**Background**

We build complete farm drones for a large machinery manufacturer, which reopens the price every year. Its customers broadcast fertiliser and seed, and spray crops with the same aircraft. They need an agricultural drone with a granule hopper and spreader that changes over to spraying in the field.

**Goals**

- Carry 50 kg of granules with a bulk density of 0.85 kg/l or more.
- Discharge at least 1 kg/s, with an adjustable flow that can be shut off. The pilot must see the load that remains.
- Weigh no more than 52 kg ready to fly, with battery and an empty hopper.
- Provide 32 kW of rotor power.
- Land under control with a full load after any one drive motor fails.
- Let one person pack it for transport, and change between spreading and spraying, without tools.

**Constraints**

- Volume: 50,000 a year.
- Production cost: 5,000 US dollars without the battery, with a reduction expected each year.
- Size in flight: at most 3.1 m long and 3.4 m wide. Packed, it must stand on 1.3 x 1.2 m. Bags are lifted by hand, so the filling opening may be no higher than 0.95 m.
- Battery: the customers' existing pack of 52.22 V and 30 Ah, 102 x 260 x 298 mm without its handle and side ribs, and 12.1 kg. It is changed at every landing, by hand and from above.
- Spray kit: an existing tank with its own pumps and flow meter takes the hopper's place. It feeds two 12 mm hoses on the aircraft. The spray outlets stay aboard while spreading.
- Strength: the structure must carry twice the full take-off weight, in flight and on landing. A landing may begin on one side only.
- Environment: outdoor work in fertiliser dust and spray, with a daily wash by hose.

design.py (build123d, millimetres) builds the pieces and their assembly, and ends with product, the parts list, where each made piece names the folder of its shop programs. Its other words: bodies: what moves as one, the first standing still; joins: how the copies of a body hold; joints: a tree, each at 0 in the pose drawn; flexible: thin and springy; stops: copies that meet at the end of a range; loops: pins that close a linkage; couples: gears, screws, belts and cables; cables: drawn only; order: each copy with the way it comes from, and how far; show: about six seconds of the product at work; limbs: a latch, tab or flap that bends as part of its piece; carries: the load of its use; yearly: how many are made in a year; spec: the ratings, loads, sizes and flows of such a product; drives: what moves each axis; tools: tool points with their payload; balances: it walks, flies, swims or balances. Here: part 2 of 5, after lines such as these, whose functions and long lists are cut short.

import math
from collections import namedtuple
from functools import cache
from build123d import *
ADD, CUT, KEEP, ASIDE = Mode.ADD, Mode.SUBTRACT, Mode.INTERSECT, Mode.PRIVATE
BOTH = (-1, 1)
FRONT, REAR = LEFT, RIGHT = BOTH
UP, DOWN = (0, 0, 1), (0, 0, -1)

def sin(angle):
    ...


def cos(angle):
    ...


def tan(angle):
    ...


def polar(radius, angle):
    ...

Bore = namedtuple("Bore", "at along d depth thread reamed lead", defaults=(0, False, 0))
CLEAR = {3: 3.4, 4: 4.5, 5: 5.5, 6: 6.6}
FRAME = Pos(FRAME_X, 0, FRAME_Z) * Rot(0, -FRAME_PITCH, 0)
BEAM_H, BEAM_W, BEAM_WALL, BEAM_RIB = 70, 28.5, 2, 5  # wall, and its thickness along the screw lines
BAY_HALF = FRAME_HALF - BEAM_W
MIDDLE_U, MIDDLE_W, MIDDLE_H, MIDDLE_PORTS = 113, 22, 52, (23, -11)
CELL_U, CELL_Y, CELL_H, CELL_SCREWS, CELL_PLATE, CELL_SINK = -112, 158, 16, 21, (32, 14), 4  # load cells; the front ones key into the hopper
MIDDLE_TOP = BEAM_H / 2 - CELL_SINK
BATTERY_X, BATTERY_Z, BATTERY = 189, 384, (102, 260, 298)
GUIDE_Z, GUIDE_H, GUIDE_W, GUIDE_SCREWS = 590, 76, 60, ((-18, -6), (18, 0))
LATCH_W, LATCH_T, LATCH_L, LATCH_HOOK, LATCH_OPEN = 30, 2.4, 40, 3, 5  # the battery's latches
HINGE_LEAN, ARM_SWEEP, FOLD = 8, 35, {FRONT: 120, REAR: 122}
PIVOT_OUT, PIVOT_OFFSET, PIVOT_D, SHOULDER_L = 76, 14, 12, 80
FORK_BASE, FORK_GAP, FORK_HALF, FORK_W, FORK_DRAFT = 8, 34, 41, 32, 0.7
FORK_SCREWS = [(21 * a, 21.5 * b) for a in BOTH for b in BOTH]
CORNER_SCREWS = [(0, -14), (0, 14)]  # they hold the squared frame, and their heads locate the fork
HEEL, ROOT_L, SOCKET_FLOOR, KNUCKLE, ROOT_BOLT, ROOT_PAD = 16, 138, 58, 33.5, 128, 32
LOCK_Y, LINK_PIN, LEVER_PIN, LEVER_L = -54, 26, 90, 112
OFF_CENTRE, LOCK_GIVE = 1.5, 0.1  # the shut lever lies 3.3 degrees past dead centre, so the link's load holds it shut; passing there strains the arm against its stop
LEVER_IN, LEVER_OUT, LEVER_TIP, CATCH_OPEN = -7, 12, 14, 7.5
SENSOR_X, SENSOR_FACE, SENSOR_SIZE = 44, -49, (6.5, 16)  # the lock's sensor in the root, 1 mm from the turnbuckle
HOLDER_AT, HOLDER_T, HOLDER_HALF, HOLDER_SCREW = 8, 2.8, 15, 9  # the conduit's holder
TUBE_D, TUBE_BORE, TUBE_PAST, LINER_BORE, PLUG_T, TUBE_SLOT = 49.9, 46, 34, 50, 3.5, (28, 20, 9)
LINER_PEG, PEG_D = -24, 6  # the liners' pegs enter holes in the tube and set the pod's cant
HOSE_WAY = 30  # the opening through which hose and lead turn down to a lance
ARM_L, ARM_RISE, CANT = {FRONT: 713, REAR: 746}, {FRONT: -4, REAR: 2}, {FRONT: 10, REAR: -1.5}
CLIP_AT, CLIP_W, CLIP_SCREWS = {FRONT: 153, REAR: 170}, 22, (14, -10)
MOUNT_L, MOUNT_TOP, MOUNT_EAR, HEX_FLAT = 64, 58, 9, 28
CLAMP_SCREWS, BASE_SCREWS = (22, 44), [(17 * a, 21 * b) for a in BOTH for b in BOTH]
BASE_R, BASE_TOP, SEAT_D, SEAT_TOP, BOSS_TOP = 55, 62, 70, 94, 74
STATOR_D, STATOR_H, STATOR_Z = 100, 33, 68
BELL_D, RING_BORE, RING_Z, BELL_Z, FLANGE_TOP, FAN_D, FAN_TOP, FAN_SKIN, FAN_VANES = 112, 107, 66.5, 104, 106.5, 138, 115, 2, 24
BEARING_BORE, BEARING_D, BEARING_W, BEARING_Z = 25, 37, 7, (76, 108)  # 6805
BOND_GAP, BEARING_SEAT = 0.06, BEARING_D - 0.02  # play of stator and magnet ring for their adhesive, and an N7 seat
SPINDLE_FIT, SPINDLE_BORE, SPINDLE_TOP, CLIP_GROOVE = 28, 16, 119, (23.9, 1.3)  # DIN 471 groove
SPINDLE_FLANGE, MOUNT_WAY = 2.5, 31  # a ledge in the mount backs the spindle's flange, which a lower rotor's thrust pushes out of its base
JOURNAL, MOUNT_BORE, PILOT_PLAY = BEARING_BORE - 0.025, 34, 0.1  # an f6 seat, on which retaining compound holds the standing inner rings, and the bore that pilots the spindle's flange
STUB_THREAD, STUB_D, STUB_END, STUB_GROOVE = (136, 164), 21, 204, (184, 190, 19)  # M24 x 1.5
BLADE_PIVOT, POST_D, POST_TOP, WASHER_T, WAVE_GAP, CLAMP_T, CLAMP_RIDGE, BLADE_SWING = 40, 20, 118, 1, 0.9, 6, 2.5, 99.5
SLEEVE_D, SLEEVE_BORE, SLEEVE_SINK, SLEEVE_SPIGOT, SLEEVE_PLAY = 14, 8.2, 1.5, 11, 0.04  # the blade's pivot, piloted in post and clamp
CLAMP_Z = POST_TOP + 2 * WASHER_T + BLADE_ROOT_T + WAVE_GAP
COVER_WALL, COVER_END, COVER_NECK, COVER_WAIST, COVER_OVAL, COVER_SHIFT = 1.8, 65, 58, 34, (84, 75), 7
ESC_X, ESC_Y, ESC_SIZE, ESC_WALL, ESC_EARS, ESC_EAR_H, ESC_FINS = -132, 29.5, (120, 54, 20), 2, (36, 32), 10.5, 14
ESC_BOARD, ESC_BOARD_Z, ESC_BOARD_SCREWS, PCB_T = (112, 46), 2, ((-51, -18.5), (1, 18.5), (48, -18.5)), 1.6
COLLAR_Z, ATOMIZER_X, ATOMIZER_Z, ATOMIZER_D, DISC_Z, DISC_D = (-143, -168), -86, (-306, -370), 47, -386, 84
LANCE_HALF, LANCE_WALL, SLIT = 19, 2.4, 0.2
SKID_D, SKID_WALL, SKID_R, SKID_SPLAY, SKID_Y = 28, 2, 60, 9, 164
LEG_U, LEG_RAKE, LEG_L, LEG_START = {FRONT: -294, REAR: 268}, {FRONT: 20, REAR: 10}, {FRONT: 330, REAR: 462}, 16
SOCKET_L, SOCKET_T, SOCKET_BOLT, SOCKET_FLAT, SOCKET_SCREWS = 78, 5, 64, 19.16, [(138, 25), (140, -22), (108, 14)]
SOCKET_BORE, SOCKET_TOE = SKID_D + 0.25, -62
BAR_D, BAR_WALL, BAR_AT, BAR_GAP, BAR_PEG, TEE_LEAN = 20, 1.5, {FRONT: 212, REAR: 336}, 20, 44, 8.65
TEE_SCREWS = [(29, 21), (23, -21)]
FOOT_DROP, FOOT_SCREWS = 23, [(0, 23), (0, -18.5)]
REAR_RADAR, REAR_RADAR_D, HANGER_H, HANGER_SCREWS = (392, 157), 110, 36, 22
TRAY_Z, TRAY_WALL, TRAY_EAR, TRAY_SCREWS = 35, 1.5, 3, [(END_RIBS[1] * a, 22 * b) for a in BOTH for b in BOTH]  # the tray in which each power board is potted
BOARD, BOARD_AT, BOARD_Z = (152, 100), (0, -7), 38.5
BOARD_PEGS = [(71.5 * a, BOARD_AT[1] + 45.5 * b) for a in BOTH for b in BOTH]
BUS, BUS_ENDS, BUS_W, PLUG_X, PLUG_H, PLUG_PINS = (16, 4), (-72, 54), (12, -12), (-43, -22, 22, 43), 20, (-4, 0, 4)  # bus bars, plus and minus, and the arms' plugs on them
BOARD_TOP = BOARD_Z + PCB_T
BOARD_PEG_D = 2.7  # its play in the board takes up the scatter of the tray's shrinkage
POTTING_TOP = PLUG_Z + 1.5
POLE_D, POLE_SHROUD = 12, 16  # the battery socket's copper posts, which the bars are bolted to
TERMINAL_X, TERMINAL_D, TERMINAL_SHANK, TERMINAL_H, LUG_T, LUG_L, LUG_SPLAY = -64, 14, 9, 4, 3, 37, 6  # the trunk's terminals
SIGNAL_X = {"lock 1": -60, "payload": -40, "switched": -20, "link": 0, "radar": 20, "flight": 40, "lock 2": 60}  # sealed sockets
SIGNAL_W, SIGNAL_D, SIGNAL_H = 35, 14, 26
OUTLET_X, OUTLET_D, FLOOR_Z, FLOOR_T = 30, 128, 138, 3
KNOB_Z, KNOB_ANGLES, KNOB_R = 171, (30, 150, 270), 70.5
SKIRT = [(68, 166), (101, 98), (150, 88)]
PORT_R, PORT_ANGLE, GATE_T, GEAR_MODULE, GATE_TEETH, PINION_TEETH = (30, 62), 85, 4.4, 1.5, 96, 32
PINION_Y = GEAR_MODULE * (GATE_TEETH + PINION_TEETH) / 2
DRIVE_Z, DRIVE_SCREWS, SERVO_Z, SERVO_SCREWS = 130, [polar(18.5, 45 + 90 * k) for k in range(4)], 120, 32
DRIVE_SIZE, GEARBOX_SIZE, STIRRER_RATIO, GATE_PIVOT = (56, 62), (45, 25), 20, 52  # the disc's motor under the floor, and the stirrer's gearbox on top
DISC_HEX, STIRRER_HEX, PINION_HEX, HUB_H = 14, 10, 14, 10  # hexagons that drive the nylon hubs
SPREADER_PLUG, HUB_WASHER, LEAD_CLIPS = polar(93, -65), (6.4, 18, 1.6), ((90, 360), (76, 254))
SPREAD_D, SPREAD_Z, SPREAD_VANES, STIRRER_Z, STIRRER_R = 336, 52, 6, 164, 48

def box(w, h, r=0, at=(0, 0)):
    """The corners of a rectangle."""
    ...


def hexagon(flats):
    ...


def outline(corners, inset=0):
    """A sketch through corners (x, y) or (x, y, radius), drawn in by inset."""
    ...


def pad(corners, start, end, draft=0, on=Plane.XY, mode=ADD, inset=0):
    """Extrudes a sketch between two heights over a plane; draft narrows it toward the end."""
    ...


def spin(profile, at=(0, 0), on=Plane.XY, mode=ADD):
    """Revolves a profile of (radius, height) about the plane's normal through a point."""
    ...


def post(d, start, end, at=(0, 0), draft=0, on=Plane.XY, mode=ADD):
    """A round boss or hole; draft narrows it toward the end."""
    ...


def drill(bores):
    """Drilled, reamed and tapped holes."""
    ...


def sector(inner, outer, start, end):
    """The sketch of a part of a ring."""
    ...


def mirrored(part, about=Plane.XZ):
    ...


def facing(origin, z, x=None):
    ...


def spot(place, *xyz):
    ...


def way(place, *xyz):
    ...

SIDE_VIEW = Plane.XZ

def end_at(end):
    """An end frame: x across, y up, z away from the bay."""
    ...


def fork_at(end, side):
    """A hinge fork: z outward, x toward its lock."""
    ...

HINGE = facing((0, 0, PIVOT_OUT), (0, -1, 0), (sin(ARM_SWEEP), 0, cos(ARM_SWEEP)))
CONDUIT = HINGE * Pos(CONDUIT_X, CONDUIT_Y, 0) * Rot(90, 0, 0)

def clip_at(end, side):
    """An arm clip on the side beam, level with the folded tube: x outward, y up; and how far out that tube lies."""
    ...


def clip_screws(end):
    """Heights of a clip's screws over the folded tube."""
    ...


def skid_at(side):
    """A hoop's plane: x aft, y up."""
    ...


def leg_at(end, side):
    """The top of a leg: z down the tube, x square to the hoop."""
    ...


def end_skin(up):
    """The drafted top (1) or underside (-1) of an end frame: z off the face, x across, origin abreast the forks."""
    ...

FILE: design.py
def middle_section():
    """The middle beam's outline and its hollow, which passes round two screw ports."""
    centre, (upper, lower), x = MIDDLE_TOP - MIDDLE_H / 2, MIDDLE_PORTS, MIDDLE_W / 2 - 2
    top, bottom = MIDDLE_TOP - 2.5, MIDDLE_TOP - MIDDLE_H + 2.5
    half = [(4, lower + 4, 2), (4, lower - 4, 1), (1.5, lower - 5, 0.5), (1.5, bottom, 0.5), (x, bottom, 1), (x, top, 1), (4, top, 1), (4, upper - 4, 2)]
    return outline(box(MIDDLE_W, MIDDLE_H, 2, (0, centre))), [outline(half + [(-x, y, r) for x, y, r in half[::-1]])]


MIDDLE_HOLES = [Bore((0, w, s * BAY_HALF), (0, 0, -s), 5, 16, 12) for w in MIDDLE_PORTS for s in BOTH] + [Bore((0, MIDDLE_TOP, k * CELL_SCREWS), (0, -1, 0), 4, 11, 8) for k in BOTH]


def make_middle_beam():
    outer, hollows = middle_section()
    with BuildPart() as beam:
        extrude(outer - hollows[0], BAY_HALF, both=True)
        drill(MIDDLE_HOLES)
    return beam.part


def make_battery_guide():
    """A channel on the side beam's inner face; the battery's rib slides in it, and its shoulder rests on top under a sprung hook.
    The hook is ramped both ways, so 30 N more than the battery's weight on its handle cams both hooks open."""
    reach, root, hook = BAY_HALF - BATTERY[1] / 2 - 0.5, GUIDE_H / 2 - 1, GUIDE_H / 2 + LATCH_L - 0.4
    latch = [(root, 0), (hook + 14, 0), (hook + 13.9, LATCH_T - 0.8), (hook + 12, LATCH_T - 0.8),
             (hook + LATCH_HOOK + 1, LATCH_T + LATCH_HOOK), (hook + LATCH_HOOK, LATCH_T + LATCH_HOOK), (hook, LATCH_T), (root, LATCH_T)]
    with BuildPart() as guide:
        pad(box(GUIDE_W, GUIDE_H, 3), 0, reach, 1)
        pad(box(GUIDE_W - 8, GUIDE_H + 20), 3.5, reach + 1, -1, mode=CUT)
        add(pad(latch, -LATCH_W, LATCH_W, on=Plane.YZ, mode=ASIDE) & pad(box(LATCH_W, 300), 0, reach, 1, mode=ASIDE))
        for x, y in {(k * x, y) for x, y in GUIDE_SCREWS for k in BOTH}:
            post(CLEAR[4], -1, 4, (x, y), mode=CUT)
    return guide.part


def clip_outline(end):
    """A clip seen along the folded tube: its foot on the side beam, and jaws that close a little round the tube."""
    out, screws = clip_at(end, RIGHT)[1], clip_screws(end)
    low, high = min(screws) - 10, max(screws) + 10
    jaws = [(out - 12, -37, 14), (out + 24, -35, 3), (out + 24, -28, 2), (out + 10, -23.5), (out, 0), (out + 10, 23.5), (out + 24, 28, 2), (out + 24, 35, 3), (out - 12, 37, 14)]
    if end == FRONT:
        return [(0, high), (0, low), (out - 44, 2, 10), (out - 38, -20, 14), *jaws, (out - 40, 42, 20), (9, high, 3)]
    return [(0, high), (0, low), (9, low, 3), (out - 40, -44, 20), *jaws, (out - 38, 20, 14), (out - 42, -8, 10)]


def clip_holes(end):
    return [Bore((0, y, 0), (1, 0, 0), CLEAR[4], 5) for y in clip_screws(end)]


def make_clip(end, drilled=True):
    """Of hard polyurethane, Shore 64 D, whose jaws spring over the folded tube."""
    out, screws = clip_at(end, RIGHT)[1], clip_screws(end)
    base = -CLIP_W / 2
    with BuildPart() as clip:
        pad(clip_outline(end), base, -base, 0.5)
        with BuildPart(mode=CUT):  # all but web, foot and jaws is cored out
            pad([(4.5, -150), (out - 8, -150), (out - 8, 150), (4.5, 150)], base + 4.5, CLIP_W, -0.5)
            pad(box(100, 200, at=(out + 30, 0)), base + 4.5, CLIP_W)
            post(TUBE_D + 10, base, CLIP_W, (out, 0), 0.5, mode=CUT)
        post(TUBE_D + 1, base, CLIP_W, (out + 0.45 + base * tan(90 + ARM_SWEEP - FOLD[end]), 0), -0.5, mode=CUT)
        if drilled:
            drill(clip_holes(end))
    return clip.part


def make_front_clip():
    return make_clip(FRONT)


def make_rear_clip():
    return make_clip(REAR)


# ======== Arm hinge and lock

LOCK_PIN = spot(HINGE, 0, LOCK_Y, 0)
FORK_HOLES = [Bore((0, FORK_HALF, PIVOT_OUT), (0, -1, 0), PIVOT_D, 2 * FORK_HALF + 1, reamed=True, lead=0.5), Bore((0, -FORK_HALF, PIVOT_OUT), (0, 1, 0), PIVOT_D - 1, 2, lead=1),
              *(Bore((LOCK_PIN.X, s * FORK_HALF, LOCK_PIN.Z), (0, -s, 0), 6.1, 8) for s in BOTH), *(Bore((x, y, 0), UP, CLEAR[6], FORK_BASE + 1) for x, y in FORK_SCREWS),
              *(Bore((x, y, 0), UP, 8.8, FORK_BASE + 1) for x, y in CORNER_SCREWS), Bore((HOLDER_SCREW, 0, 0), UP, 4, FORK_BASE + 2, FORK_BASE + 2)]
FORK_BEAK = (LOCK_PIN.X + 9, LOCK_PIN.Z)


def fork_gap(mode=ASIDE):
    gap = FORK_GAP + 100 * tan(FORK_DRAFT)
    return pad([(-FORK_GAP, FORK_BASE, 3), (FORK_GAP, FORK_BASE, 3), (gap, FORK_BASE + 100), (-gap, FORK_BASE + 100)], -100, 100, on=Plane.YZ, mode=mode)


def fork_cores(mode=ASIDE):
    """They keep the wall even under the ribs."""
    return [pad(box(5, 8, 2, (12, side * FORK_GAP)), 0, FORK_BASE + 1, 4, mode=mode) for side in BOTH]


def fork_panel(side, mode=ASIDE):
    """The sunk field inside an ear's rim."""
    return pad([(-25, 12, 4), (24, 12, 4), (28, 60, 8), (-14, 62, 8)], -side * FORK_HALF, side * (1 - FORK_HALF), 30, SIDE_VIEW, mode)


def make_hinge_fork(machined=True):
    x, z = FORK_BEAK
    heel = HINGE * Pos(-HEEL, 0, 0)
    with BuildPart() as fork:
        pad([(-FORK_W, 0), (FORK_W - 3, 0), (FORK_W - 2, 24, 12), (x - 0.3, z - 7, 7), (x, z), (x - 0.3, z + 6, 6), (40, 68, 14), (36, 94, 6), (2, 100, 10), (-15, 86, 14), (-FORK_W + 0.5, 12, 6)], -FORK_HALF, FORK_HALF, on=SIDE_VIEW)
        fork_gap(CUT)
        for side in BOTH:  # ribs, on whose ends the root's heel stops
            rib = pad(box(7, 18, 1, (12, side * 29.6)), FORK_BASE - 1, 60, 1, mode=ASIDE)
            add(rib.split(Plane(heel.position, z_dir=way(heel, 1, 0, 0)), keep=Keep.BOTTOM))
            fork_panel(side, CUT)
        fork_cores(CUT)
        if machined:
            drill(FORK_HOLES)
    return fork.part


HOLDER_SEAT = Plane(CONDUIT.inverse() * Pos(HOLDER_SCREW, 0, FORK_BASE))
HOLDER_HOLES = [Bore(HOLDER_SEAT.origin, HOLDER_SEAT.z_dir, CLEAR[4], HOLDER_T + 1)]


def make_conduit_holder(drilled=True):
    """Its jaws snap into one groove of the conduit, which lies along z."""
    half = HOLDER_HALF
    with BuildPart() as holder:
        for k in BOTH:
            pad([(-22, 3 - half), (-10, -half, 4), (4, -half, 1), (4, half, 1), (-10, half, 4), (-22, half - 3)], HOLDER_AT, HOLDER_AT + k * HOLDER_T / 2, 1)
        pad([(-6, -6, 3), (15, -8), (15, 8), (-6, 6, 3)], -1, HOLDER_T, on=HOLDER_SEAT)
        split(bisect_by=HOLDER_SEAT, keep=Keep.TOP)
        spin([(0, -2), (12.15, -2), (12.05, -0.9), (10.8, 0), (12.05, 0.9), (12.15, 2), (0, 2)], on=Plane.XY.offset(HOLDER_AT), mode=CUT)
        if drilled:
            drill(HOLDER_HOLES)
    return holder.part


def root_hinge(skew):
    """The hinge's coordinates in an arm root, whose x is the tube's axis."""
    return Rot(0, skew, 0) * Pos(0, PIVOT_OFFSET, 0)


def root_holes(skew):
    hinge = root_hinge(skew)
    return [Bore(spot(hinge, 0, 0, KNUCKLE), -way(hinge), PIVOT_D + 2, 2 * KNUCKLE + 1, reamed=True), Bore(spot(hinge, LINK_PIN, LOCK_Y - OFF_CENTRE, 3), -way(hinge), 6.1, 7),
            Bore((ROOT_BOLT, -ROOT_PAD, 0), (0, 1, 0), CLEAR[5], 9), Bore((ROOT_BOLT, ROOT_PAD, 0), (0, -1, 0), CLEAR[5], 9),
            Bore(spot(hinge, SENSOR_X, -PIVOT_OFFSET - 31, 0), way(hinge, 0, 1, 0), SENSOR_SIZE[0] + 0.1, 8)]


def root_cores(mode=ASIDE):
    """The cast bore, from the heel and from the tube's end, where it keeps a lead-in after boring."""
    waist = SOCKET_FLOOR - 3
    return [spin([(0, -40), (26.9, -40), (25.6, waist - 5), (23, waist - 2), (22.9, waist), (0, waist)], on=Plane.YZ, mode=mode),
            spin([(0, waist), (22.9, waist), (23, SOCKET_FLOOR + 0.5), (23.7, SOCKET_FLOOR + 0.5), (24.7, ROOT_L - 1.3), (26, ROOT_L), (0, ROOT_L)], on=Plane.YZ, mode=mode)]


def make_root(skew, machined=True):
    hinge = Plane(root_hinge(skew))
    ribs = [(r, at + x) for at in (55, 67) for r, x in ((29, 0), (31, 1), (31, 3), (29, 4))]
    lug_end = LOCK_Y - OFF_CENTRE + PIVOT_OFFSET - 6.5
    with BuildPart() as root:
        spin([(0, -HEEL - 4), (31, -HEEL - 4), (31, 48), (29, 50), *ribs, (29, 78), (30.5, 80), (30.5, 88), (28.5, 90), (28.5, ROOT_L, 1), (0, ROOT_L)], on=Plane.YZ)
        split(bisect_by=Plane(hinge.from_local_coords((-HEEL, 0)), z_dir=hinge.x_dir), keep=Keep.TOP)
        for up in BOTH:
            post(20, up * KNUCKLE, up * 12, draft=-8, on=hinge)
            pad([(-4, 2, 2), (70, -2, 1.5), (70, 2, 1.5), (-4, 8, 2)], up * 31, up * 16, -6, on=hinge)
            pad(box(33, 2 * ROOT_PAD, 1, (ROOT_BOLT - 7.5, 0)), 0, up * 10, 1)
            lug = pad([(LINK_PIN - 18, -28), (LINK_PIN - 6, lug_end, 6), (LINK_PIN + 6, lug_end, 6), (LINK_PIN + 8, -28)], 0, up * 8, 2, mode=ASIDE)
            add(lug & pad(box(200, 200), -3, 3, on=hinge, mode=ASIDE))
            post(PIVOT_D, up * KNUCKLE, up * 27, draft=8, on=hinge, mode=CUT)
            post(PIVOT_D + 3.2, up * KNUCKLE, up * (KNUCKLE - 2.2), draft=45, on=hinge, mode=CUT)  # the bush's lead-in
        root_cores(CUT)
        if machined:
            spin([(0, SOCKET_FLOOR), (25, SOCKET_FLOOR), (25, ROOT_L + 1), (0, ROOT_L + 1)], on=Plane.YZ, mode=CUT)
            drill(root_holes(skew))
    return root.part


def make_front_left_root():
    return make_root(ARM_RISE[FRONT])


def make_front_right_root():
    return make_root(-ARM_RISE[FRONT])


def make_rear_left_root():
    return make_root(-ARM_RISE[REAR])


def make_rear_right_root():
    return make_root(ARM_RISE[REAR])


LEVER = [(-8, -33.9, 4), (14, -33.9, 8), (68, -LEVER_TIP, 20), (LEVER_L, -LEVER_TIP, 5), (LEVER_L, LEVER_TIP, 5), (68, LEVER_TIP, 20), (14, 33.9, 8), (-8, 33.9, 4)]
LEVER_HOLES = [*(Bore((0, s * 34, 0), (0, -s, 0), 6.1, 6) for s in BOTH), Bore((LEVER_PIN, LEVER_TIP, 0), (0, -1, 0), 6, 2 * LEVER_TIP + 1, reamed=True)]


def lever_rooms(mode=ASIDE):
    """The lever's hollow, and the notch that clears the root's heel."""
    return [pad(LEVER, LEVER_IN, LEVER_OUT - 3, 1.5, inset=3.6, mode=mode), pad(box(12, 44, at=(-6, 0)), LEVER_IN, 0, 10, mode=mode)]


def make_lock_lever(machined=True):
    with BuildPart() as lever:
        pad(LEVER, LEVER_IN, LEVER_OUT, 1.2)
        chamfer(lever.edges().group_by(Axis.Z)[-1], 0.4)
        lever_rooms(CUT)
        if machined:
            drill(LEVER_HOLES)
    return lever.part


CATCH_BASE = ROOT_PAD + PIVOT_OFFSET + LOCK_Y
CATCH_HOLES = [Bore((ROOT_BOLT, CATCH_BASE + 3, 0), (0, -1, 0), CLEAR[5], 4)]


def make_lock_catch(drilled=True):
    """The second lock: a sprung hook over the lever's tip, a toe that stops the lever, and a post that stops the thumb. x along the arm, y outward."""
    x, base, hook = LEVER_L + 0.5, CATCH_BASE, LEVER_OUT + 0.3
    backstop = [(x + 9.4, base + 3, 1), (x + 7.6, hook + 5, 0.8), (x + 5.4, hook + 5, 0.8), (x + 5.4, base + 3, 1.5)]
    leaf = [(x + 1.2, base + 3, 1.5), (x + 1.2, hook + 1, 3), (x + 2.2, hook + 7, 0.6), (x + 0.4, hook + 7, 0.6), (x - 2.4, hook + 1), (x - 2.4, hook), (x, hook)]
    profile = [(x, LEVER_IN), (x - 6, LEVER_IN), (x - 6, base), (ROOT_L - 2, base), (ROOT_L - 2, base + 3, 1), *backstop, *leaf]
    with BuildPart() as catch:
        for up in BOTH:
            pad(profile, 0, up * 9, 0.6)
        if drilled:
            drill(CATCH_HOLES)
    return catch.part


# ======== Motor pod

HEX_CORNER = HEX_FLAT / cos(30)


def mount_section():
    """Half a motor mount seen along the tube: a half hexagon between two legs, with a cross brace under the motor's plate."""
    right = [(HEX_CORNER / 2, HEX_FLAT), (HEX_CORNER - tan(30), 1), (50, 1, 1), (50, MOUNT_EAR, 1), (38, MOUNT_EAR, 1), (26, 40, 8), (27, 50, 3), (36, 54, 1), (36, MOUNT_TOP, 1)]
    hollows = [[(-12, 54.5, 0.8), (12, 54.5, 0.8), (0, 45.5, 0.8)], [(-12, 31.5, 0.8), (12, 31.5, 0.8), (0, 40.5, 0.8)], *([(s * 3.5, 43, 0.8), (s * 16.5, 33.2, 0.8), (s * 16.5, 52.8, 0.8)] for s in BOTH)]
    return outline(right + [(-c[0], *c[1:]) for c in right[::-1]]), [outline(h) for h in hollows]


MOUNT_LEDGE = MOUNT_TOP - SPINDLE_FLANGE - PILOT_PLAY
MOUNT_WINDOW = [(-21, 10, 7.5), (21, 10, 7.5), (9, 49, 7.5), (-9, 49, 7.5)]
MOUNT_HOLES = [*(Bore((x, y, MOUNT_TOP), DOWN, 5, 14, 11) for x, y in BASE_SCREWS), *(Bore((k * CLAMP_SCREWS[0], CLAMP_SCREWS[1], MOUNT_EAR), DOWN, CLEAR[5], 9) for k in BOTH),
               *(Bore((k * CLAMP_SCREWS[0], -CLAMP_SCREWS[1], MOUNT_EAR), DOWN, 5, 10, 10) for k in BOTH)]


def make_motor_mount():
    outer, hollows = mount_section()
    with BuildPart() as mount:
        extrude(Plane.YZ * outer.cut(*hollows), MOUNT_L / 2, both=True)
        pad(MOUNT_WINDOW, -60, 60, on=SIDE_VIEW, mode=CUT)
        spin([(0, 20), (MOUNT_WAY / 2, 20), (MOUNT_WAY / 2, MOUNT_LEDGE), (MOUNT_BORE / 2, MOUNT_LEDGE),
              (MOUNT_BORE / 2, MOUNT_TOP - 0.5), (MOUNT_BORE / 2 + 0.5, MOUNT_TOP), (0, MOUNT_TOP)], mode=CUT)
        drill(MOUNT_HOLES)
    return mount.part


def make_mount_liner():
    """Bonded to the round tube; the mount's hexagon closes on it between its two flanges."""
    with BuildPart() as liner:
        half = [(HEX_CORNER - 2.4, 0.5), (HEX_CORNER - 2.6, 2.6 / tan(30)), (HEX_CORNER / 2, HEX_FLAT, 16)]
        pad(half + [(-c[0], *c[1:]) for c in half[::-1]], -MOUNT_L, MOUNT_L, on=Plane.YZ)
        for k in BOTH:
            pad(box(4, 22, at=(k * (MOUNT_L / 2 + 2), 0)), HEX_FLAT - 2, HEX_FLAT + 2, 1.5)
        pad(box(2 * TUBE_PAST, 100), 0, 31, 0.6, mode=KEEP)
        post(LINER_BORE, -MOUNT_L, MOUNT_L, on=Plane.YZ, mode=CUT)
        post(HOSE_WAY, 15, HEX_FLAT, draft=-1, mode=CUT)
        post(PEG_D - 0.05, LINER_BORE / 2 + 0.5, TUBE_BORE / 2, (LINER_PEG, 0), 1)
    return liner.part


BASE_HOLES = [Bore((x, y, MOUNT_TOP), UP, CLEAR[5], 4.2) for x, y in BASE_SCREWS]


def base_lead_in(mode=ASIDE):
    return post(SPINDLE_FIT + 1.2, MOUNT_TOP, MOUNT_TOP + 2, draft=45, mode=mode)


def make_motor_base(stock=0):
    """With stock: the casting, before its seats are turned."""
    seat, fit = SEAT_D / 2, SPINDLE_FIT / 2
    with BuildPart() as base:
        bore = [(fit - stock, BOSS_TOP), (fit - stock - 0.5, MOUNT_TOP)] if stock else [(fit, BOSS_TOP), (fit, MOUNT_TOP)]
        outside = [(seat + stock + 0.5, STATOR_Z + stock), (seat + stock, SEAT_TOP)] if stock else [(seat, STATOR_Z), (seat, SEAT_TOP - 0.5), (seat - 0.5, SEAT_TOP)]
        spin([(BASE_R, MOUNT_TOP), (BASE_R - 0.2, COVER_END), (BASE_R - 2, COVER_END), (BASE_R - 2.4, BASE_TOP - 1), (seat + 2.2, BASE_TOP - 1), (seat + 2, STATOR_Z + stock), *outside,
              (seat - 2, SEAT_TOP), (seat - 3, BASE_TOP, 0.6), (fit + 4.4, BASE_TOP, 1), (fit + 4, BOSS_TOP), *bore])
        base_lead_in(CUT)
        for k in range(6):  # cooling air, and the phase leads
            extrude(Plane.XY.offset(MOUNT_TOP) * sector(39, 50, 60 * k + 8, 60 * k + 52), 3.5, dir=UP, taper=-5, mode=CUT)
        pad(box(10, 30, at=(BASE_R + 4.5, 0)), MOUNT_TOP, COVER_END, -1, mode=CUT)  # a flat for the gate
        if not stock:
            drill(BASE_HOLES)
    return base.part


def spindle_profile(stub):
    """The outside of a spindle, from its flange to its tip."""
    fit, r, (groove, width), clip = SPINDLE_FIT / 2 + 0.025, JOURNAL / 2, CLIP_GROOVE, BEARING_Z[1] + BEARING_W
    flange = (MOUNT_BORE - PILOT_PLAY) / 2
    profile = [(flange, MOUNT_TOP - SPINDLE_FLANGE), (flange, MOUNT_TOP), (fit, MOUNT_TOP), (fit, BEARING_Z[0] - 1), (fit - 0.3, BEARING_Z[0]), (r, BEARING_Z[0]), (r, clip), (groove / 2, clip), (groove / 2, clip + width), (r, clip + width)]
    if not stub:
        return profile + [(r, SPINDLE_TOP - 0.6), (r - 0.6, SPINDLE_TOP)]
    near, far, waist = STUB_GROOVE
    return profile + [(r, SPINDLE_TOP), (12, SPINDLE_TOP + 1), (12, STUB_THREAD[1] - 1.5), (STUB_D / 2, STUB_THREAD[1]), (STUB_D / 2, near), (waist / 2, near), (waist / 2, far), (STUB_D / 2, far), (STUB_D / 2, STUB_END - 0.6), (STUB_D / 2 - 0.6, STUB_END)]


def spindle(stub):
    profile = spindle_profile(stub)
    with BuildPart() as shaft:
        spin([(SPINDLE_BORE / 2, profile[0][1]), *profile, (SPINDLE_BORE / 2, profile[-1][1])])
    return shaft.part


def make_spindle():
    return spindle(False)


def make_lance_spindle():
    return spindle(True)


BELL_PARTING = BELL_Z + 1
BLADE_SPOKE = [(19.5, 6, 0), (15, 14, 0), (23, 8.5, 12), (BLADE_PIVOT, 8.5, 0)]  # half of the spoke that takes a blade's pull and flapping into the hub
SPOKE_COVE = [(20, BELL_PARTING - 9), (24, BELL_PARTING - 1.5, 5), (29, BELL_PARTING), (20, BELL_PARTING)]  # the radius under it
SPOKE_CORE_D, SPOKE_CORE_X = 6, 26  # a core pin keeps the spoke from freezing last
BELL_HOLES = [*(Bore((k * BLADE_PIVOT, 0, POST_TOP), DOWN, 8, 14, 14) for k in BOTH), *(Bore((0, k * BLADE_PIVOT, FAN_TOP - FAN_SKIN), DOWN, 3, 9, 9) for k in BOTH)]


def make_motor_bell(stock=0):
    """With stock: the casting, before its seats are turned."""
    (low, high), seat, spigot, top = BEARING_Z, BEARING_SEAT / 2, RING_BORE / 2, FAN_TOP - FAN_SKIN
    with BuildPart() as bell:
        if stock:
            bore = [(seat - stock, FAN_TOP), (seat - stock - 0.4, high + stock), (17, high + stock), (16.8, BELL_PARTING), (17.4, low + BEARING_W - stock), (seat - stock - 0.4, low + BEARING_W - stock), (seat - stock, low)]
        else:
            bore = [(seat + 0.3, FAN_TOP), (seat, FAN_TOP - 0.3), (seat, high), (16.97, high), (16.8, BELL_PARTING), (17.39, low + BEARING_W), (seat, low + BEARING_W), (seat, low + 0.3), (seat + 0.3, low)]
        spin([(21.3, low), (22, BELL_PARTING), (21.7, FAN_TOP), *bore])
        spin([(51.2, BELL_Z - 2.5), (spigot + stock, BELL_Z - 2.5), (spigot + 1.4 * stock, BELL_Z), (FAN_D / 2 - 0.1, BELL_Z), (FAN_D / 2, BELL_PARTING), (FAN_D / 2 - 0.1, FLANGE_TOP), (51.1, FLANGE_TOP), (51, BELL_PARTING)])
        for k in range(8):
            pad(box(36, 4 if k % 4 else 7, 1, (38, 0)), BELL_PARTING, top, 2, Plane.XY.rotated((0, 0, 45 * k)))
        for k in BOTH:
            spoke = [(k * x, side * y, r) for side in BOTH for x, y, r in BLADE_SPOKE[::side]]
            pad(spoke, BELL_PARTING, top, 2)
            add(pad(spoke, BELL_PARTING, SEAT_TOP, 2, mode=ASIDE) & spin(SPOKE_COVE, on=Plane.XY.rotated((0, 0, 90)), mode=ASIDE))
            post(POST_D, BELL_PARTING, POST_TOP, (k * BLADE_PIVOT, 0), 2)
            post(8, BELL_PARTING, top, (0, k * BLADE_PIVOT), 2)
            post(5.6, POST_TOP, BELL_PARTING, (k * BLADE_PIVOT, 0), 2, mode=CUT)
            post(SPOKE_CORE_D, top, BELL_PARTING + 1.5, (k * SPOKE_CORE_X, 0), 4, mode=CUT)
        pad(box(10, 30, at=(FAN_D / 2 + 4.6, 0)), BELL_Z, FLANGE_TOP, mode=CUT)  # a flat for the gate
        if not stock:
            drill(BELL_HOLES)
            for k in BOTH:
                post(SLEEVE_D, POST_TOP, POST_TOP - SLEEVE_SINK, (k * BLADE_PIVOT, 0), mode=CUT)
    return bell.part


def make_fan_cover():
    """Its vanes draw cooling air through the windings."""
    under = FAN_TOP - FAN_SKIN
    with BuildPart() as cover:
        spin([(22.2, under), (FAN_D / 2, under), (FAN_D / 2 - 0.1, FAN_TOP, 1), (22.3, FAN_TOP)])
        vane = pad(box(11, 1.5, at=(FAN_D / 2 - 6, 0)), under, FLANGE_TOP, 1, mode=ASIDE)
        with PolarLocations(0, FAN_VANES):
            add(vane)
        for k in BOTH:
            post(POST_D + 0.2, under, FAN_TOP, (k * BLADE_PIVOT, 0), -2, mode=CUT)
            post(CLEAR[3], under, FAN_TOP, (0, k * BLADE_PIVOT), -2, mode=CUT)
    return cover.part


def sleeve_profile():
    """The outside of a blade's pivot sleeve, from its foot in the bell's post to its spigot in the clamp."""
    r, spigot, foot, tip = (SLEEVE_D - SLEEVE_PLAY) / 2, (SLEEVE_SPIGOT - SLEEVE_PLAY) / 2, POST_TOP - SLEEVE_SINK, CLAMP_Z + CLAMP_T - 2
    return [(r, foot), (r, CLAMP_Z), (spigot, CLAMP_Z), (spigot, tip - 0.5), (spigot - 0.5, tip)]


def make_blade_sleeve():
    """It takes the bolt's 11 kN, with 110 MPa on the post, so that only the wave washer presses the blade."""
    profile = sleeve_profile()
    with BuildPart() as pivot:
        spin([(SLEEVE_BORE / 2, profile[0][1]), *profile, (SLEEVE_BORE / 2, profile[-1][1])])
    return pivot.part


CLAMP_HOLES = [Bore((k * BLADE_PIVOT, 0, CLAMP_Z + CLAMP_T), DOWN, SLEEVE_SPIGOT, CLAMP_T + 0.5, reamed=True) for k in BOTH]
CLAMP_BORE = 34


def make_blade_clamp(machined=True):
    """Bridges the two blade bolts, and its sleeve shields the upper bearing."""
    top, end = CLAMP_Z + CLAMP_T, BLADE_PIVOT + 15
    plan = [(-end, -13, 13), (0, -25, 40), (end, -13, 13), (end, 13, 13), (0, 25, 40), (-end, 13, 13)]
    with BuildPart() as clamp:
        pad(plan, CLAMP_Z, top + CLAMP_RIDGE, 7)
        post(40.8, CLAMP_Z, FAN_TOP + 0.4, draft=3.2)
        pad(box(24, 45, 4), CLAMP_Z, POST_TOP + 4, 4)  # skirts between the blades' roots
        for k in BOTH:
            pad(box(40, 19, 9, (k * (BLADE_PIVOT + 10.5), 0)), top, top + 8, -7, mode=CUT)
        if machined:
            post(CLAMP_BORE, FAN_TOP - 1, top + 8, mode=CUT)
            drill(CLAMP_HOLES)
    return clamp.part


# A speed controller: x along the arm, z outward from the case's rim
ESC_LENS, ESC_LIGHT, LIGHT_GUIDE = (12, 47, 6), -51.5, (3, 24)
ESC_INLET, ESC_PHASES, ESC_SWITCHES, ESC_SEAL = 1, 49.5, (13.6, 27.5), 1.3
ESC_TOP, SWITCH_H, PAD_SQUEEZED = ESC_BOARD_Z + PCB_T, 2.3, 0.8  # the board's face, a TOLL transistor, and the 1 mm heat pad on it
HEAT_BAR_Z = ESC_TOP + SWITCH_H + PAD_SQUEEZED
SUPPLY_PINS = [(3.6, (0, 5)), (3.6, (0, -5)), *((0.7, (x, 0)) for x in (-3, -0.8, 1.4))]  # plus, minus, and CAN pair and stop line, which key the plug
SUPPLY_NECK, PIN_PLAY, PHASE_TAIL = (21, 14.5, 6.5), 0.4, 3.4
PHASE_PINS, PHASE_SCREWS, PHASE_PLUG_L = (10, 0, -10), [(k * 20.5, 3) for k in BOTH], 12
ESC_END = Plane(Pos(ESC_SIZE[0] / 2, 0, 0) * Rot(0, -2, 0) * facing((0, 0, 10), (1, 0, 0), (0, 1, 0)))  # the end wall toward the motors

ESC_HOLES = [*(Bore((k * ESC_EARS[0], ESC_EARS[1], 0), UP, CLEAR[4], ESC_EAR_H + 0.5) for k in BOTH), *(Bore((k * ESC_EARS[0], -ESC_EARS[1], 0), UP, 4, ESC_EAR_H + 2, ESC_EAR_H + 2) for k in BOTH),
             *(Bore((x, y, ESC_TOP), UP, 3, 9, 6) for x, y in ESC_BOARD_SCREWS), *(Bore(ESC_END.from_local_coords((y, 0)), -ESC_END.z_dir, 7, 3) for y in PHASE_PINS),
             *(Bore(ESC_END.from_local_coords(at), -ESC_END.z_dir, 3, 7, 7) for at in PHASE_SCREWS)]


@cache
def esc_room():
    length, width, depth = ESC_SIZE
    with BuildPart() as room:
        pad(box(length, width, 4), 0, depth - ESC_WALL, 2, inset=ESC_WALL)
        for at in ESC_BOARD_SCREWS:
            post(6, ESC_TOP, depth, at, -1.5, mode=CUT)
        for y, _ in PHASE_SCREWS:
            pad(box(8, 9, 1, (length / 2 - 2, y + math.copysign(1.5, y))), 9, depth, -2, mode=CUT)
        for x in ESC_SWITCHES:  # bars that lead the transistors' heat to the fins
            pad(box(4, 36, 1, (x, 0)), HEAT_BAR_Z, depth, -2, mode=CUT)
    return room.part


def make_controller_case(machined=True):
    (length, width, depth), room = ESC_SIZE, esc_room()
    with BuildPart() as case:
        pad(box(length, width, 4), 0, depth, 2)
        fillet(case.edges().group_by(Axis.Z)[-1], 1.5)
        sections = [Plane.XY.offset(z) * outline(box(thick, width - short, 0.6, (-4, 0))) for z, thick, short in ((depth, 2.2, 5), (depth + 6, 1.5, 14))]
        fin = loft(sections, ruled=True, mode=ASIDE)
        with GridLocations(5.6, 0, ESC_FINS, 1):
            add(fin)
        for k in BOTH:
            pad(box(10, 2 * ESC_EARS[1] + 10, 4.5, (k * ESC_EARS[0], 0)), 0, ESC_EAR_H, 2)
        add(room, mode=CUT)
        pad(box(*LIGHT_GUIDE, 1, (ESC_LIGHT, 0)), depth - ESC_WALL, depth, -3, mode=CUT, inset=-0.2)
        if machined:
            drill(ESC_HOLES)
    return case.part


CRADLE_HOLES = [Bore((a * ESC_EARS[0], b * ESC_EARS[1], 0), DOWN, CLEAR[4], ESC_Y) for a in BOTH for b in BOTH]


def make_controller_cradle():
    """Closes the controller's case and saddles the tube."""
    length, width, depth = ESC_SIZE
    (x, y), top, under = ESC_EARS, -ESC_SEAL, -ESC_SEAL - ESC_WALL
    with BuildPart() as cradle:
        pad(box(length, width, 4), top, under, 2)
        for k in BOTH:
            pad(box(3.4, 2 * y, at=(k * x, 0)), top, 5 - ESC_Y, 0.6)
            pad(box(2 * x, 2.4, at=(0, k * (width / 2 - 2))), top, -12, 1)
            for at in (8, 17, 26):  # vents, open toward the tube for the mould
                pad(box(5, 6, at=(at, k * (width / 2 - 2))), -5, -13, -2, mode=CUT)
        for hole in CRADLE_HOLES:  # the case's ears bear on these posts, and so set the seal's squeeze
            for end in (0, 0.4 - ESC_Y):
                post(9, top, end, hole.at, 0.6)
                post(hole.d, top, end, hole.at, -0.5, mode=CUT)
        post(TUBE_D, -length, length, (0, -ESC_Y), on=Plane.YZ, mode=CUT)
        slot = box(*TUBE_SLOT, (ESC_INLET, 0))  # a collar that keys it in the tube's slot and guides the supply plug
        pad(slot, under, -9, 0.6, inset=0.05)
        pad(slot, -9, under, 1, inset=1.7, mode=CUT)
        pad(box(*SUPPLY_NECK, (ESC_INLET, 0)), top, under, -1, mode=CUT)
    return cradle.part


def lens_room():
    """The hollow round the blade that guides the light up from the board."""
    with BuildPart() as room:
        pad(box(*ESC_LENS[:2], 4), 0, ESC_LENS[2] - 2, 4, inset=2)
    return room.part


def make_arm_lens():
    room = lens_room()
    with BuildPart() as lens:
        pad(box(*ESC_LENS[:2], 4), 0, ESC_LENS[2], 4)
        fillet(lens.edges().group_by(Axis.Z)[-1], 2.5)
        add(room, mode=CUT)
        pad(box(*LIGHT_GUIDE, 1), ESC_LENS[2] - 1, ESC_TOP + 3 - ESC_SIZE[2], 1)
    return lens.part


ELBOW_Z, ELBOW_HOLE = 11, 16


def make_tube_plug():
    """Closes the tube's end. In the rear arms the hoses are drawn out through its holes and clamped on the elbow, which then snaps in."""
    r = TUBE_BORE / 2
    with BuildPart() as plug:
        spin([(0, 0), (r - 2.2, 0), (r - 2, -7), (r - 0.12, -7), (r - 0.04, 0), (TUBE_D / 2, 0), (TUBE_D / 2 - 0.1, PLUG_T, 0.6), (0, PLUG_T)])
        for k in BOTH:
            post(ELBOW_HOLE, 0, PLUG_T, (0, k * ELBOW_Z), mode=CUT)
    return plug.part


# ======== Lance

def make_lance_collar(tapped=True):
    """M24 x 1.5 lock nut that jams the lance against the flank of its spindle's groove."""
    top, bottom = COLLAR_Z
    with BuildPart() as collar:
        spin([(12 if tapped else 10.9, bottom), (15, bottom), (15.4, top), (12 if tapped else 11.2, top)])
        flute = pad(box(3, 1.8, at=(15.9, 0)), top, bottom + 2, 0.6, mode=ASIDE)
        with PolarLocations(0, 24):
            add(flute)
    return collar.part


def shaft_hole(d, start, end):
    """For a shaft with one flat."""
    with BuildPart(mode=ASIDE) as hole:
        post(d, start, end)
        pad(box(d, 2 * d, at=(0.9 * d, 0)), start, end, mode=CUT)
    return hole.part


DISC_POSTS = [polar(30, 60 * k) for k in range(6)]


def make_atomizer_disc():
    r = DISC_D / 2
    flat = shaft_hole(6.05, -7, 6)
    with BuildPart() as disc:
        spin([(0, -3), (6, -3), (7, 0), (r, 0), (r - 0.1, 2), (6, 2), (5.8, 4), (0, 4)])
        tooth = pad(box(3, 1.6, at=(r - 2.5, 0)), 2, 5.5, 2, mode=ASIDE)
        with PolarLocations(0, 36):
            add(tooth)
        for k, at in enumerate(DISC_POSTS):
            post(3.4, 2, 6, at, 2)
            post(2, 6, 7.6, at)
            pad(box(16, 1.4, at=(19, 0)), 2, 4, 2, Plane.XY.rotated((0, 0, 60 * k + 30)))
        add(flat, mode=CUT)
    return disc.part


def make_atomizer_ring():
    """The disc's upper layer."""
    with BuildPart() as ring:
        spin([(17, 6), (DISC_D / 2, 6), (DISC_D / 2 - 0.05, 8, 0.8), (19.4, 8.6), (19.2, 11.5), (17.2, 11.5)])
        for at in DISC_POSTS:
            post(2.05, 6, 9, at, mode=CUT)
    return ring.part


# ======== Landing gear

def socket_seat(end, side):
    """The end frame's underside in a leg socket's coordinates, and the socket's screws on it."""
    return leg_at(end, side).inverse() * end_at(end) * end_skin(-1), [(end * side * x, z) for x, z in SOCKET_SCREWS]


def socket_holes(end, side):
    seat, screws = socket_seat(end, side)
    return [*(Bore(spot(seat, x, z, 0), way(seat), CLEAR[5], SOCKET_T + 0.5) for x, z in screws), Bore((0, 19, SOCKET_BOLT), (0, -1, 0), CLEAR[5], 39)]


def socket_flange(end, side, mode=ASIDE):
    """The flange's outline, drawn along the leg."""
    seat, screws = socket_seat(end, side)
    corners = [(100, 6), (134, -32), (166, -31), (166, 32), (130, 33), (100, 23)]
    spots = [spot(seat, end * side * x, z, SOCKET_T / 2) for x, z in corners]
    return pad([(max(p.X, SOCKET_TOE), p.Y, 5) for p in spots], -40, 40, 0.6, inset=-0.5, mode=mode)


def socket_reliefs(end, side):
    """Steps in a socket's top, under the hinge fork and under the end of the side beam."""
    own = leg_at(end, side).inverse()
    fork, frame = own * fork_at(end, side), own * FRAME
    under_beam = [(x, side * y) for x, y in ((-80, -15.5), (3.5, -15.5), (3.5, 60), (64, 60), (64, -75), (-80, -75))] if end == REAR else box(60, 150, at=(33.5, 0))
    steps = [(box(60, 160, at=(34, 0)), Plane(spot(fork, 0, end * side * (FORK_HALF + 0.8), 0), z_dir=way(fork, 0, -end * side, 0))),
             (under_beam, Plane(spot(frame, 0, 0, -BEAM_H / 2 - 0.5), z_dir=way(frame)))]
    return [pad(corners, -30, 30, 1, mode=ASIDE).split(floor, keep=Keep.TOP) for corners, floor in steps]


def make_socket(end, side, machined=True):
    seat = Plane(socket_seat(end, side)[0])
    r = SKID_D / 2
    with BuildPart() as socket:
        socket_flange(end, side, ADD)
        split(bisect_by=seat.offset(SOCKET_T), keep=Keep.BOTTOM)
        post(SKID_D + 6.5, SOCKET_L, -20, draft=-1)
        pad(box(12, 38, 2), SOCKET_BOLT + 8, -20, -0.8)
        web = pad([(-46, -30), (46, -30), (17, 54), (-17, 54)], -4, 4, on=Plane.YZ, mode=ASIDE) & pad(box(3, 120), 60, -30, -0.8, mode=ASIDE)
        add(web & pad(box(20, 58, 2), -20, 60, 1.5, mode=ASIDE))
        split(bisect_by=seat, keep=Keep.TOP)
        add(socket_reliefs(end, side), mode=CUT)
        spin([(0, -20), (r - 2.6, -20), (r - 2, LEG_START + 0.5), (r - 1.3, LEG_START + 0.5), (r - 0.3, SOCKET_L - 1.2), (r + 0.9, SOCKET_L), (0, SOCKET_L)], mode=CUT)
        if machined:
            post(SOCKET_BORE, LEG_START, SOCKET_L + 1, mode=CUT)
            drill(socket_holes(end, side))
    return socket.part


def make_front_left_socket():
    return make_socket(FRONT, LEFT)


def make_front_right_socket():
    return make_socket(FRONT, RIGHT)


def make_rear_left_socket():
    return make_socket(REAR, LEFT)


def make_rear_right_socket():
    return make_socket(REAR, RIGHT)


def skid_holes():
    legs = [skid_at(LEFT).inverse() * leg_at(end, LEFT) for end in BOTH]
    return [Bore(spot(leg, 0, SKID_D / 2, SOCKET_BOLT), way(leg, 0, -1, 0), CLEAR[5], SKID_D + 2) for leg in legs]


def bar_end(end, side):
    return spot(leg_at(end, side), 0, 0, BAR_AT[end])


def tee_at(end, side):
    """Where a crossbar meets a leg: x inward along the bar, y up."""
    leg = leg_at(end, side)
    across = Vector(0, -side, 0).cross(-way(leg))
    return facing(bar_end(end, side), across, -way(leg)) * Rot(0, 0, TEE_LEAN - 90)


TEE_LEG = Plane((0, 0, 0), x_dir=UP, z_dir=(sin(TEE_LEAN), cos(TEE_LEAN), 0))


def tee_seats(mode=ASIDE):
    return [post(SKID_D, -60, 60, on=TEE_LEG, mode=mode), post(BAR_D + 0.4, 0, 80, on=Plane.YZ, mode=mode)]


def tee_half(hole):
    with BuildPart() as tee:
        spin([(0, -46), (SKID_D / 2 + 3, -45), (SKID_D / 2 + 3, 45), (0, 46)], on=TEE_LEG)
        spin([(0, 0), (BAR_D / 2 + 3.2, 0), (BAR_D / 2 + 3.2, 58), (0, 58.3)], on=Plane.YZ)
        pad([(8, -42), (54, -10), (54, 10), (20, 42)], 0, 3.5, 3)
        for at in TEE_SCREWS:
            post(8, 0, 8, at, 2)
        split(bisect_by=Plane.XY.offset(SLIT), keep=Keep.TOP)
        tee_seats(CUT)
        post(3.9, BAR_D / 2 + 1, BAR_D / 2 - 3, (BAR_PEG, 0), 2)
        for at in TEE_SCREWS:
            post(hole, 0, 9, at, mode=CUT)
    return tee.part


def make_tee_clamp():
    return tee_half(3.8)


def make_tee_back():
    return mirrored(tee_half(2.8), Plane.XY)


def bar_at(end):
    """A crossbar: z along it, x the way its pegs point."""
    centre = (bar_end(end, LEFT) + bar_end(end, RIGHT)) / 2
    return facing(centre, (0, 1, 0), way(tee_at(end, LEFT)))


def hanger_at():
    """The rear radar's hanger: x along the crossbar, z down to the radar."""
    centre = bar_at(REAR).position
    return facing(centre, Vector(REAR_RADAR[0], 0, REAR_RADAR[1]) - centre, (0, 1, 0))


def bar_half(end):
    return round(bar_end(end, RIGHT).Y - BAR_GAP)


def bar_holes(end):
    holes = [Bore((BAR_D / 2, 0, s * (bar_end(end, RIGHT).Y - BAR_PEG)), (-1, 0, 0), 4.5, BAR_D + 0.5) for s in BOTH]
    hanger = bar_at(REAR).inverse() * hanger_at()
    return holes + [Bore(spot(hanger, s * HANGER_SCREWS, 0, -BAR_D / 2), way(hanger), d, depth) for s in BOTH for d, depth in ((CLEAR[5], BAR_D + 0.5), (9, 5)) if end == REAR]


def make_crossbar(end):
    with BuildPart() as bar:
        with BuildSketch():
            Circle(BAR_D / 2)
            Circle(BAR_D / 2 - BAR_WALL, mode=CUT)
        extrude(amount=bar_half(end), both=True)
        drill(bar_holes(end))
    return bar.part


def make_front_crossbar():
    return make_crossbar(FRONT)


def make_rear_crossbar():
    return make_crossbar(REAR)


def make_radar_hanger():
    with BuildPart() as hanger:
        pad(box(70, 30, 6), HANGER_H, 3, 1.5)
        pad(box(70, 30, 6), HANGER_H - 3, 0, -0.7, inset=3.6, mode=CUT)
        for k in BOTH:
            post(11, HANGER_H, 3, (k * HANGER_SCREWS, 0), 0.6)
            post(CLEAR[5], HANGER_H, 0, (k * HANGER_SCREWS, 0), -0.5, mode=CUT)
        post(BAR_D, -50, 50, on=Plane.YZ, mode=CUT)
    return hanger.part


def foot_seat():
    return Pos(0, SKID_R, 0) * Solid.make_torus(SKID_R, SKID_D / 2)


def foot_half(hole, boss):
    r = SKID_D / 2
    with BuildPart() as foot:
        add(Pos(0, SKID_R, 0) * Solid.make_torus(SKID_R, r + 3))
        pad(box(34, 60), SLIT, 30, 2, mode=KEEP)
        pad([(-13, 15), (13, 15), (5, 28, 4), (-5, 28, 4)], SLIT, 5, 2)
        pad([(-16, -13), (-16, -FOOT_DROP, 2), (16, -FOOT_DROP, 2), (16, -13)], SLIT, 5, 2)
        add(foot_seat(), mode=CUT)
        for at in FOOT_SCREWS:
            post(7, 4, boss, at, 2)
            post(hole, 0, boss + 1, at, mode=CUT)
            post(6, boss, 20, at, -1, mode=CUT)
    return foot.part


def make_foot():
    return foot_half(3.2, 5)


def make_foot_back():
    return mirrored(foot_half(2.3, 9), Plane.XY)


# ======== Spreader, about its own axis

SERVO_BAY = box(84, 110, 22, (0, PINION_Y - 22))


@cache
def spreader_room():
    """The inside of the spreader's skirt, under its floor."""
    under, collar = FLOOR_Z - FLOOR_T, OUTLET_D / 2 + 3
    (r0, z0), (r1, z1), (r2, z2) = SKIRT
    with BuildPart() as room:
        spin([(0, DRIVE_Z), (GATE_PIVOT / 2 - 0.1, DRIVE_Z), (GATE_PIVOT / 2, under), (collar - 0.2, under), (collar + 0.1, z0 - 7), (collar + 1.8, z0 - 7), (r1 - 2, z1 - 2.4), (r2, z2 - 2.8), (0, z2 - 2.8)])
        pad(SERVO_BAY, z2 - 2.8, under, 1.5, inset=FLOOR_T)
        post(24, under, z1 - 4, SPREADER_PLUG, -1)
        for k in BOTH:
            post(7, SERVO_Z, FLOOR_Z, (k * SERVO_SCREWS, PINION_Y), -1, mode=CUT)
            post(2.3, SERVO_Z - 1, under - 1, (k * SERVO_SCREWS, PINION_Y), 0.6)
    return room.part


SPREADER_HOLES = [*(Bore((*polar(KNOB_R, a), KNOB_Z), (*polar(-1, a), 0), 6, 8) for a in KNOB_ANGLES), Bore((*polar(88, -110), 128), (*polar(-cos(30), -110), -sin(30)), 5, 6)]


def make_spreader_body(drilled=True):
    r, room = OUTLET_D / 2, spreader_room()
    (r0, z0), (r1, z1), (r2, z2) = SKIRT
    with BuildPart() as body:
        spin([(0, z2 - 2.8), (r2, z2 - 2.8), (r2 - 0.05, z2), (r1, z1), (r0, z0), (r0 - 0.3, KNOB_Z + 6), (0, KNOB_Z + 6)])
        pad(SERVO_BAY, z2 - 2.8, FLOOR_Z, 1.5)
        post(29, FLOOR_Z, z2, SPREADER_PLUG, -1)
        gusset = pad([(88, 124), (124, z2 + 4), (88, z2 + 4)], -3, 3, on=SIDE_VIEW, mode=ASIDE) & pad(box(300, 2.6), z2, 125, 0.7, mode=ASIDE)
        add([gusset.rotate(Axis.Z, angle) for angle in (0, 40, 140, 180, 220, 270, 320)])
        for angle in KNOB_ANGLES:
            pad(box(12, 12, 2, (KNOB_R - 6.1, 0)), KNOB_Z + 6, z0 - 10, -1, Plane.XY.rotated((0, 0, angle)))
        spin([(0, DRIVE_Z + FLOOR_T), (GEARBOX_SIZE[0] / 2 + 0.2, DRIVE_Z + FLOOR_T), (GEARBOX_SIZE[0] / 2 + 0.4, FLOOR_Z), (r + 0.3, FLOOR_Z), (r + 0.8, KNOB_Z + 7), (0, KNOB_Z + 7)], mode=CUT)
        add(room, mode=CUT)
        for angle in (0, 180):
            extrude(Plane.XY.offset(FLOOR_Z - FLOOR_T) * sector(*PORT_R, angle - PORT_ANGLE / 2, angle + PORT_ANGLE / 2), FLOOR_T, dir=UP, mode=CUT)
        for at, d in [((0, 0), 11), *((at, CLEAR[4]) for at in DRIVE_SCREWS)]:
            post(d, DRIVE_Z, DRIVE_Z + FLOOR_T, at, -1, mode=CUT)
        post(12.3, FLOOR_Z - FLOOR_T, FLOOR_Z, SPREADER_PLUG, -1, mode=CUT)
        if drilled:
            drill(SPREADER_HOLES)
    return body.part


def gear_tooth(teeth):
    """One involute tooth along +x, 20 degrees, with 0.3 of backlash."""
    pitch = GEAR_MODULE * teeth / 2
    base, root, tip = pitch * cos(20), pitch - 1.25 * GEAR_MODULE, pitch + GEAR_MODULE
    involute = lambda r: math.degrees(math.tan(math.acos(base / r)) - math.acos(base / r))
    half = lambda r: math.degrees((math.pi * GEAR_MODULE / 2 - 0.15) / (2 * pitch)) + involute(pitch) - involute(max(r, base))
    flank = [polar(r, half(r)) for r in (max(root, base), pitch, tip)]
    other = [(x, -y) for x, y in flank]
    foot = [other[0], (root - 2, other[0][1]), (root - 2, flank[0][1]), flank[0]]
    return Face(Wire([Edge.make_three_point_arc(*flank), Edge.make_line(flank[-1], other[-1]), Edge.make_three_point_arc(*other[::-1]), *(Edge.make_line(a, b) for a, b in zip(foot, foot[1:]))]))


def make_gate():
    """Drawn open. Its toothed rim faces the servo."""
    step = 360 / GATE_TEETH
    with BuildPart() as gate:
        with BuildSketch():
            Circle(GEAR_MODULE * (GATE_TEETH / 2 - 1.25))
            add([gear_tooth(GATE_TEETH).rotate(Axis.Z, 90 + step * (k + 0.5)) for k in range(-27, 4)])
            Circle(GATE_PIVOT / 2 + 0.25, mode=CUT)
            add([sector(*PORT_R, a - PORT_ANGLE / 2, a + PORT_ANGLE / 2) for a in (0, 180)], mode=CUT)
        extrude(amount=GATE_T)
    return gate.part


def make_gate_pinion():
    with BuildPart() as pinion:
        with BuildSketch():
            Circle(GEAR_MODULE * (PINION_TEETH / 2 - 1.25))
            add([gear_tooth(PINION_TEETH).rotate(Axis.Z, 360 * k / PINION_TEETH) for k in range(PINION_TEETH)])
        extrude(amount=GATE_T)
        pad(hexagon(PINION_HEX + 0.1), 0, GATE_T, mode=CUT)
    return pinion.part


def make_stirrer():
    """It turns at 65 rpm, and its fingers sweep the ports 13 mm clear of the hopper's neck."""
    with BuildPart() as stirrer:
        post(19, 0, HUB_H, draft=1)
        for angle in (0, 120, 240):
            arm = Plane.XY.rotated((0, 0, angle))
            pad([(0, -8.5), (STIRRER_R, -7, 2), (STIRRER_R, 7, 2), (0, 8.5)], 0, 4.4, 1, arm)
            pad(box(4.4, 12, 1.5, (STIRRER_R - 3, 0)), 0, -16, 1, arm)
        pad(hexagon(STIRRER_HEX + 0.05), 0, HUB_H, -0.55, mode=CUT)
    return stirrer.part


def make_spreader_disc():
    r = SPREAD_D / 2
    with BuildPart() as disc:
        spin([(0, 0), (r, 0), (r, 2.5), (r - 0.2, 7), (r - 3, 7), (r - 12, 2.5), (11.6, 2.5), (11.4, HUB_H), (0, HUB_H)])
        spine = [(DRIVE_SIZE[0] / 2 + 8, 0), (80, 0), (128, -22), (152, -56)]
        vane = pad([(x + k * 0.55, y + 1.6, 60 * (0 < k < 3)) for k, (x, y) in enumerate(spine)] + [(x - k * 0.55, y - 1.6, 57 * (0 < k < 3)) for k, (x, y) in enumerate(spine)][::-1], 2, 29, 1, mode=ASIDE)
        with PolarLocations(0, SPREAD_VANES):
            add(vane)
        pad(hexagon(DISC_HEX + 0.1), 0, HUB_H, mode=CUT)
    return disc.part


# ======== Boards

def circuit_board(size, centre, holes):
    with BuildPart() as board:
        with BuildSketch():
            with Locations(centre):
                Rectangle(*size)
            for d, at in holes:
                with Locations(at):
                    Circle(d / 2, mode=CUT)
        extrude(amount=PCB_T)
    return board.part


def make_controller_board():
    pins = [(d + PIN_PLAY, (ESC_INLET + x, y)) for d, (x, y) in SUPPLY_PINS] + [(PHASE_TAIL + PIN_PLAY, (ESC_PHASES, y)) for y in PHASE_PINS]
    return circuit_board(ESC_BOARD, (0, 0), [(3.2, at) for at in ESC_BOARD_SCREWS] + pins)


POLE_HOLES = [(POLE_SHROUD + 0.5, (0, w)) for w in BUS_W]
PAYLOAD_HOLE, PAYLOAD_PINS = 2.6, (3, -3)


def make_power_board():
    pins = [(PAYLOAD_HOLE, (SIGNAL_X["payload"] + x, SIGNAL_W)) for x in PAYLOAD_PINS]
    return circuit_board(BOARD, BOARD_AT, [(3.2, at) for at in BOARD_PEGS] + POLE_HOLES + pins)


BUS_HOLES = [Bore((x, 0, BUS[1] / 2), DOWN, d, BUS[1] + 1) for x, d in ((0, CLEAR[6]), (TERMINAL_X, TERMINAL_SHANK))]


def make_bus_bar():
    """Tinned copper; the battery's post is bolted under its middle, and the trunk's terminal is soldered into its end."""
    with BuildPart() as bar:
        pad(box(*BUS), *BUS_ENDS, on=Plane.YZ)
        drill(BUS_HOLES)
    return bar.part


TRAY_ROOM = box(BOARD[0] + 2, BOARD[1] + 2, 1.5, BOARD_AT)
TRAY_HOLES = [Bore((0, w, TRAY_Z), UP, POLE_D + 0.3, TRAY_WALL + 1) for w in BUS_W]


def make_tray(drilled):
    """Two collars reach the bars and keep the potting from the battery's posts; their floors are drilled out for the tail only."""
    floor = TRAY_Z + TRAY_WALL
    with BuildPart() as tray:
        pad(TRAY_ROOM, TRAY_Z, POTTING_TOP + 1, 1, inset=-TRAY_WALL - 0.2)
        for x, y in TRAY_SCREWS:
            pad(box(14, 12, 3, (x - math.copysign(1.5, x), y)), TRAY_Z, TRAY_Z + TRAY_EAR, 1)
            post(CLEAR[4], TRAY_Z, TRAY_Z + TRAY_EAR, (x, y), -1, mode=CUT)
        pad(TRAY_ROOM, floor, POTTING_TOP + 2, -1, mode=CUT)
        for at in BOARD_PEGS:
            post(5, floor, BOARD_Z, at, 1)
            post(BOARD_PEG_D, BOARD_Z, BOARD_TOP, at, 2)
        for w in BUS_W:
            post(POLE_SHROUD, floor, BOARD_TOP, (0, w), 1)
            post(POLE_D + 0.6, floor, BOARD_TOP, (0, w), -1, mode=CUT)
        if drilled:
            drill(TRAY_HOLES)
    return tray.part


def make_nose_tray():
    return make_tray(False)


def make_tail_tray():
    return make_tray(True)


# ======== Bought parts

CAP_HEAD = {3: (5.5, 2.5), 4: (7, 3), 5: (8.5, 4), 6: (10, 5)}
NUTS = {"ISO4032 M3": (3, 5.5, 2.4, 2.4), "ISO4032 M4": (4, 7, 3.2, 3.2), "ISO7040 M5": (5, 8, 4.7, 6.2), "ISO7040 M6": (6, 10, 5.2, 7), "ISO7040 M10": (10, 16, 8.4, 11.4), "ISO4035 M12x1": (12, 18, 6, 6)}


def turned(profile):
    with BuildPart() as part:
        spin(profile)
    return part.part


def sleeve(bore, outside, start, end):
    return turned([(bore / 2, start), (outside / 2, start), (outside / 2, end), (bore / 2, end)])


def cap_screw(d, length):
    """Those without a lock nut carry a threadlocking patch"""
    head, key = CAP_HEAD[d]
    with BuildPart() as screw:
        spin([(0, -length), (d / 2 - 0.4, -length), (d / 2, 0.4 - length), (d / 2, 0), (head / 2, 0), (head / 2, d - 0.3), (head / 2 - 0.3, d), (0, d)])
        pad(hexagon(key), d / 2, d, mode=CUT)
    return screw.part


def tapping_screw(d, length):
    with BuildPart() as screw:
        spin([(0, -length), (0.1 * d, -length), (d / 2, 0.8 * d - length), (d / 2, 0), (0.95 * d, 0), (0.95 * d, 0.48 * d), (0.63 * d, 0.83 * d), (0, 0.83 * d)])
        for size in ((d, 0.2 * d), (0.2 * d, d)):
            pad(box(*size), 0.4 * d, d, mode=CUT)
    return screw.part


def hex_nut(name):
    d, flats, height, top = NUTS[name]
    with BuildPart() as nut:
        pad(hexagon(flats), 0, height)
        post(0.9 * flats, 0, top)
        post(d, 0, top, mode=CUT)
    return nut.part
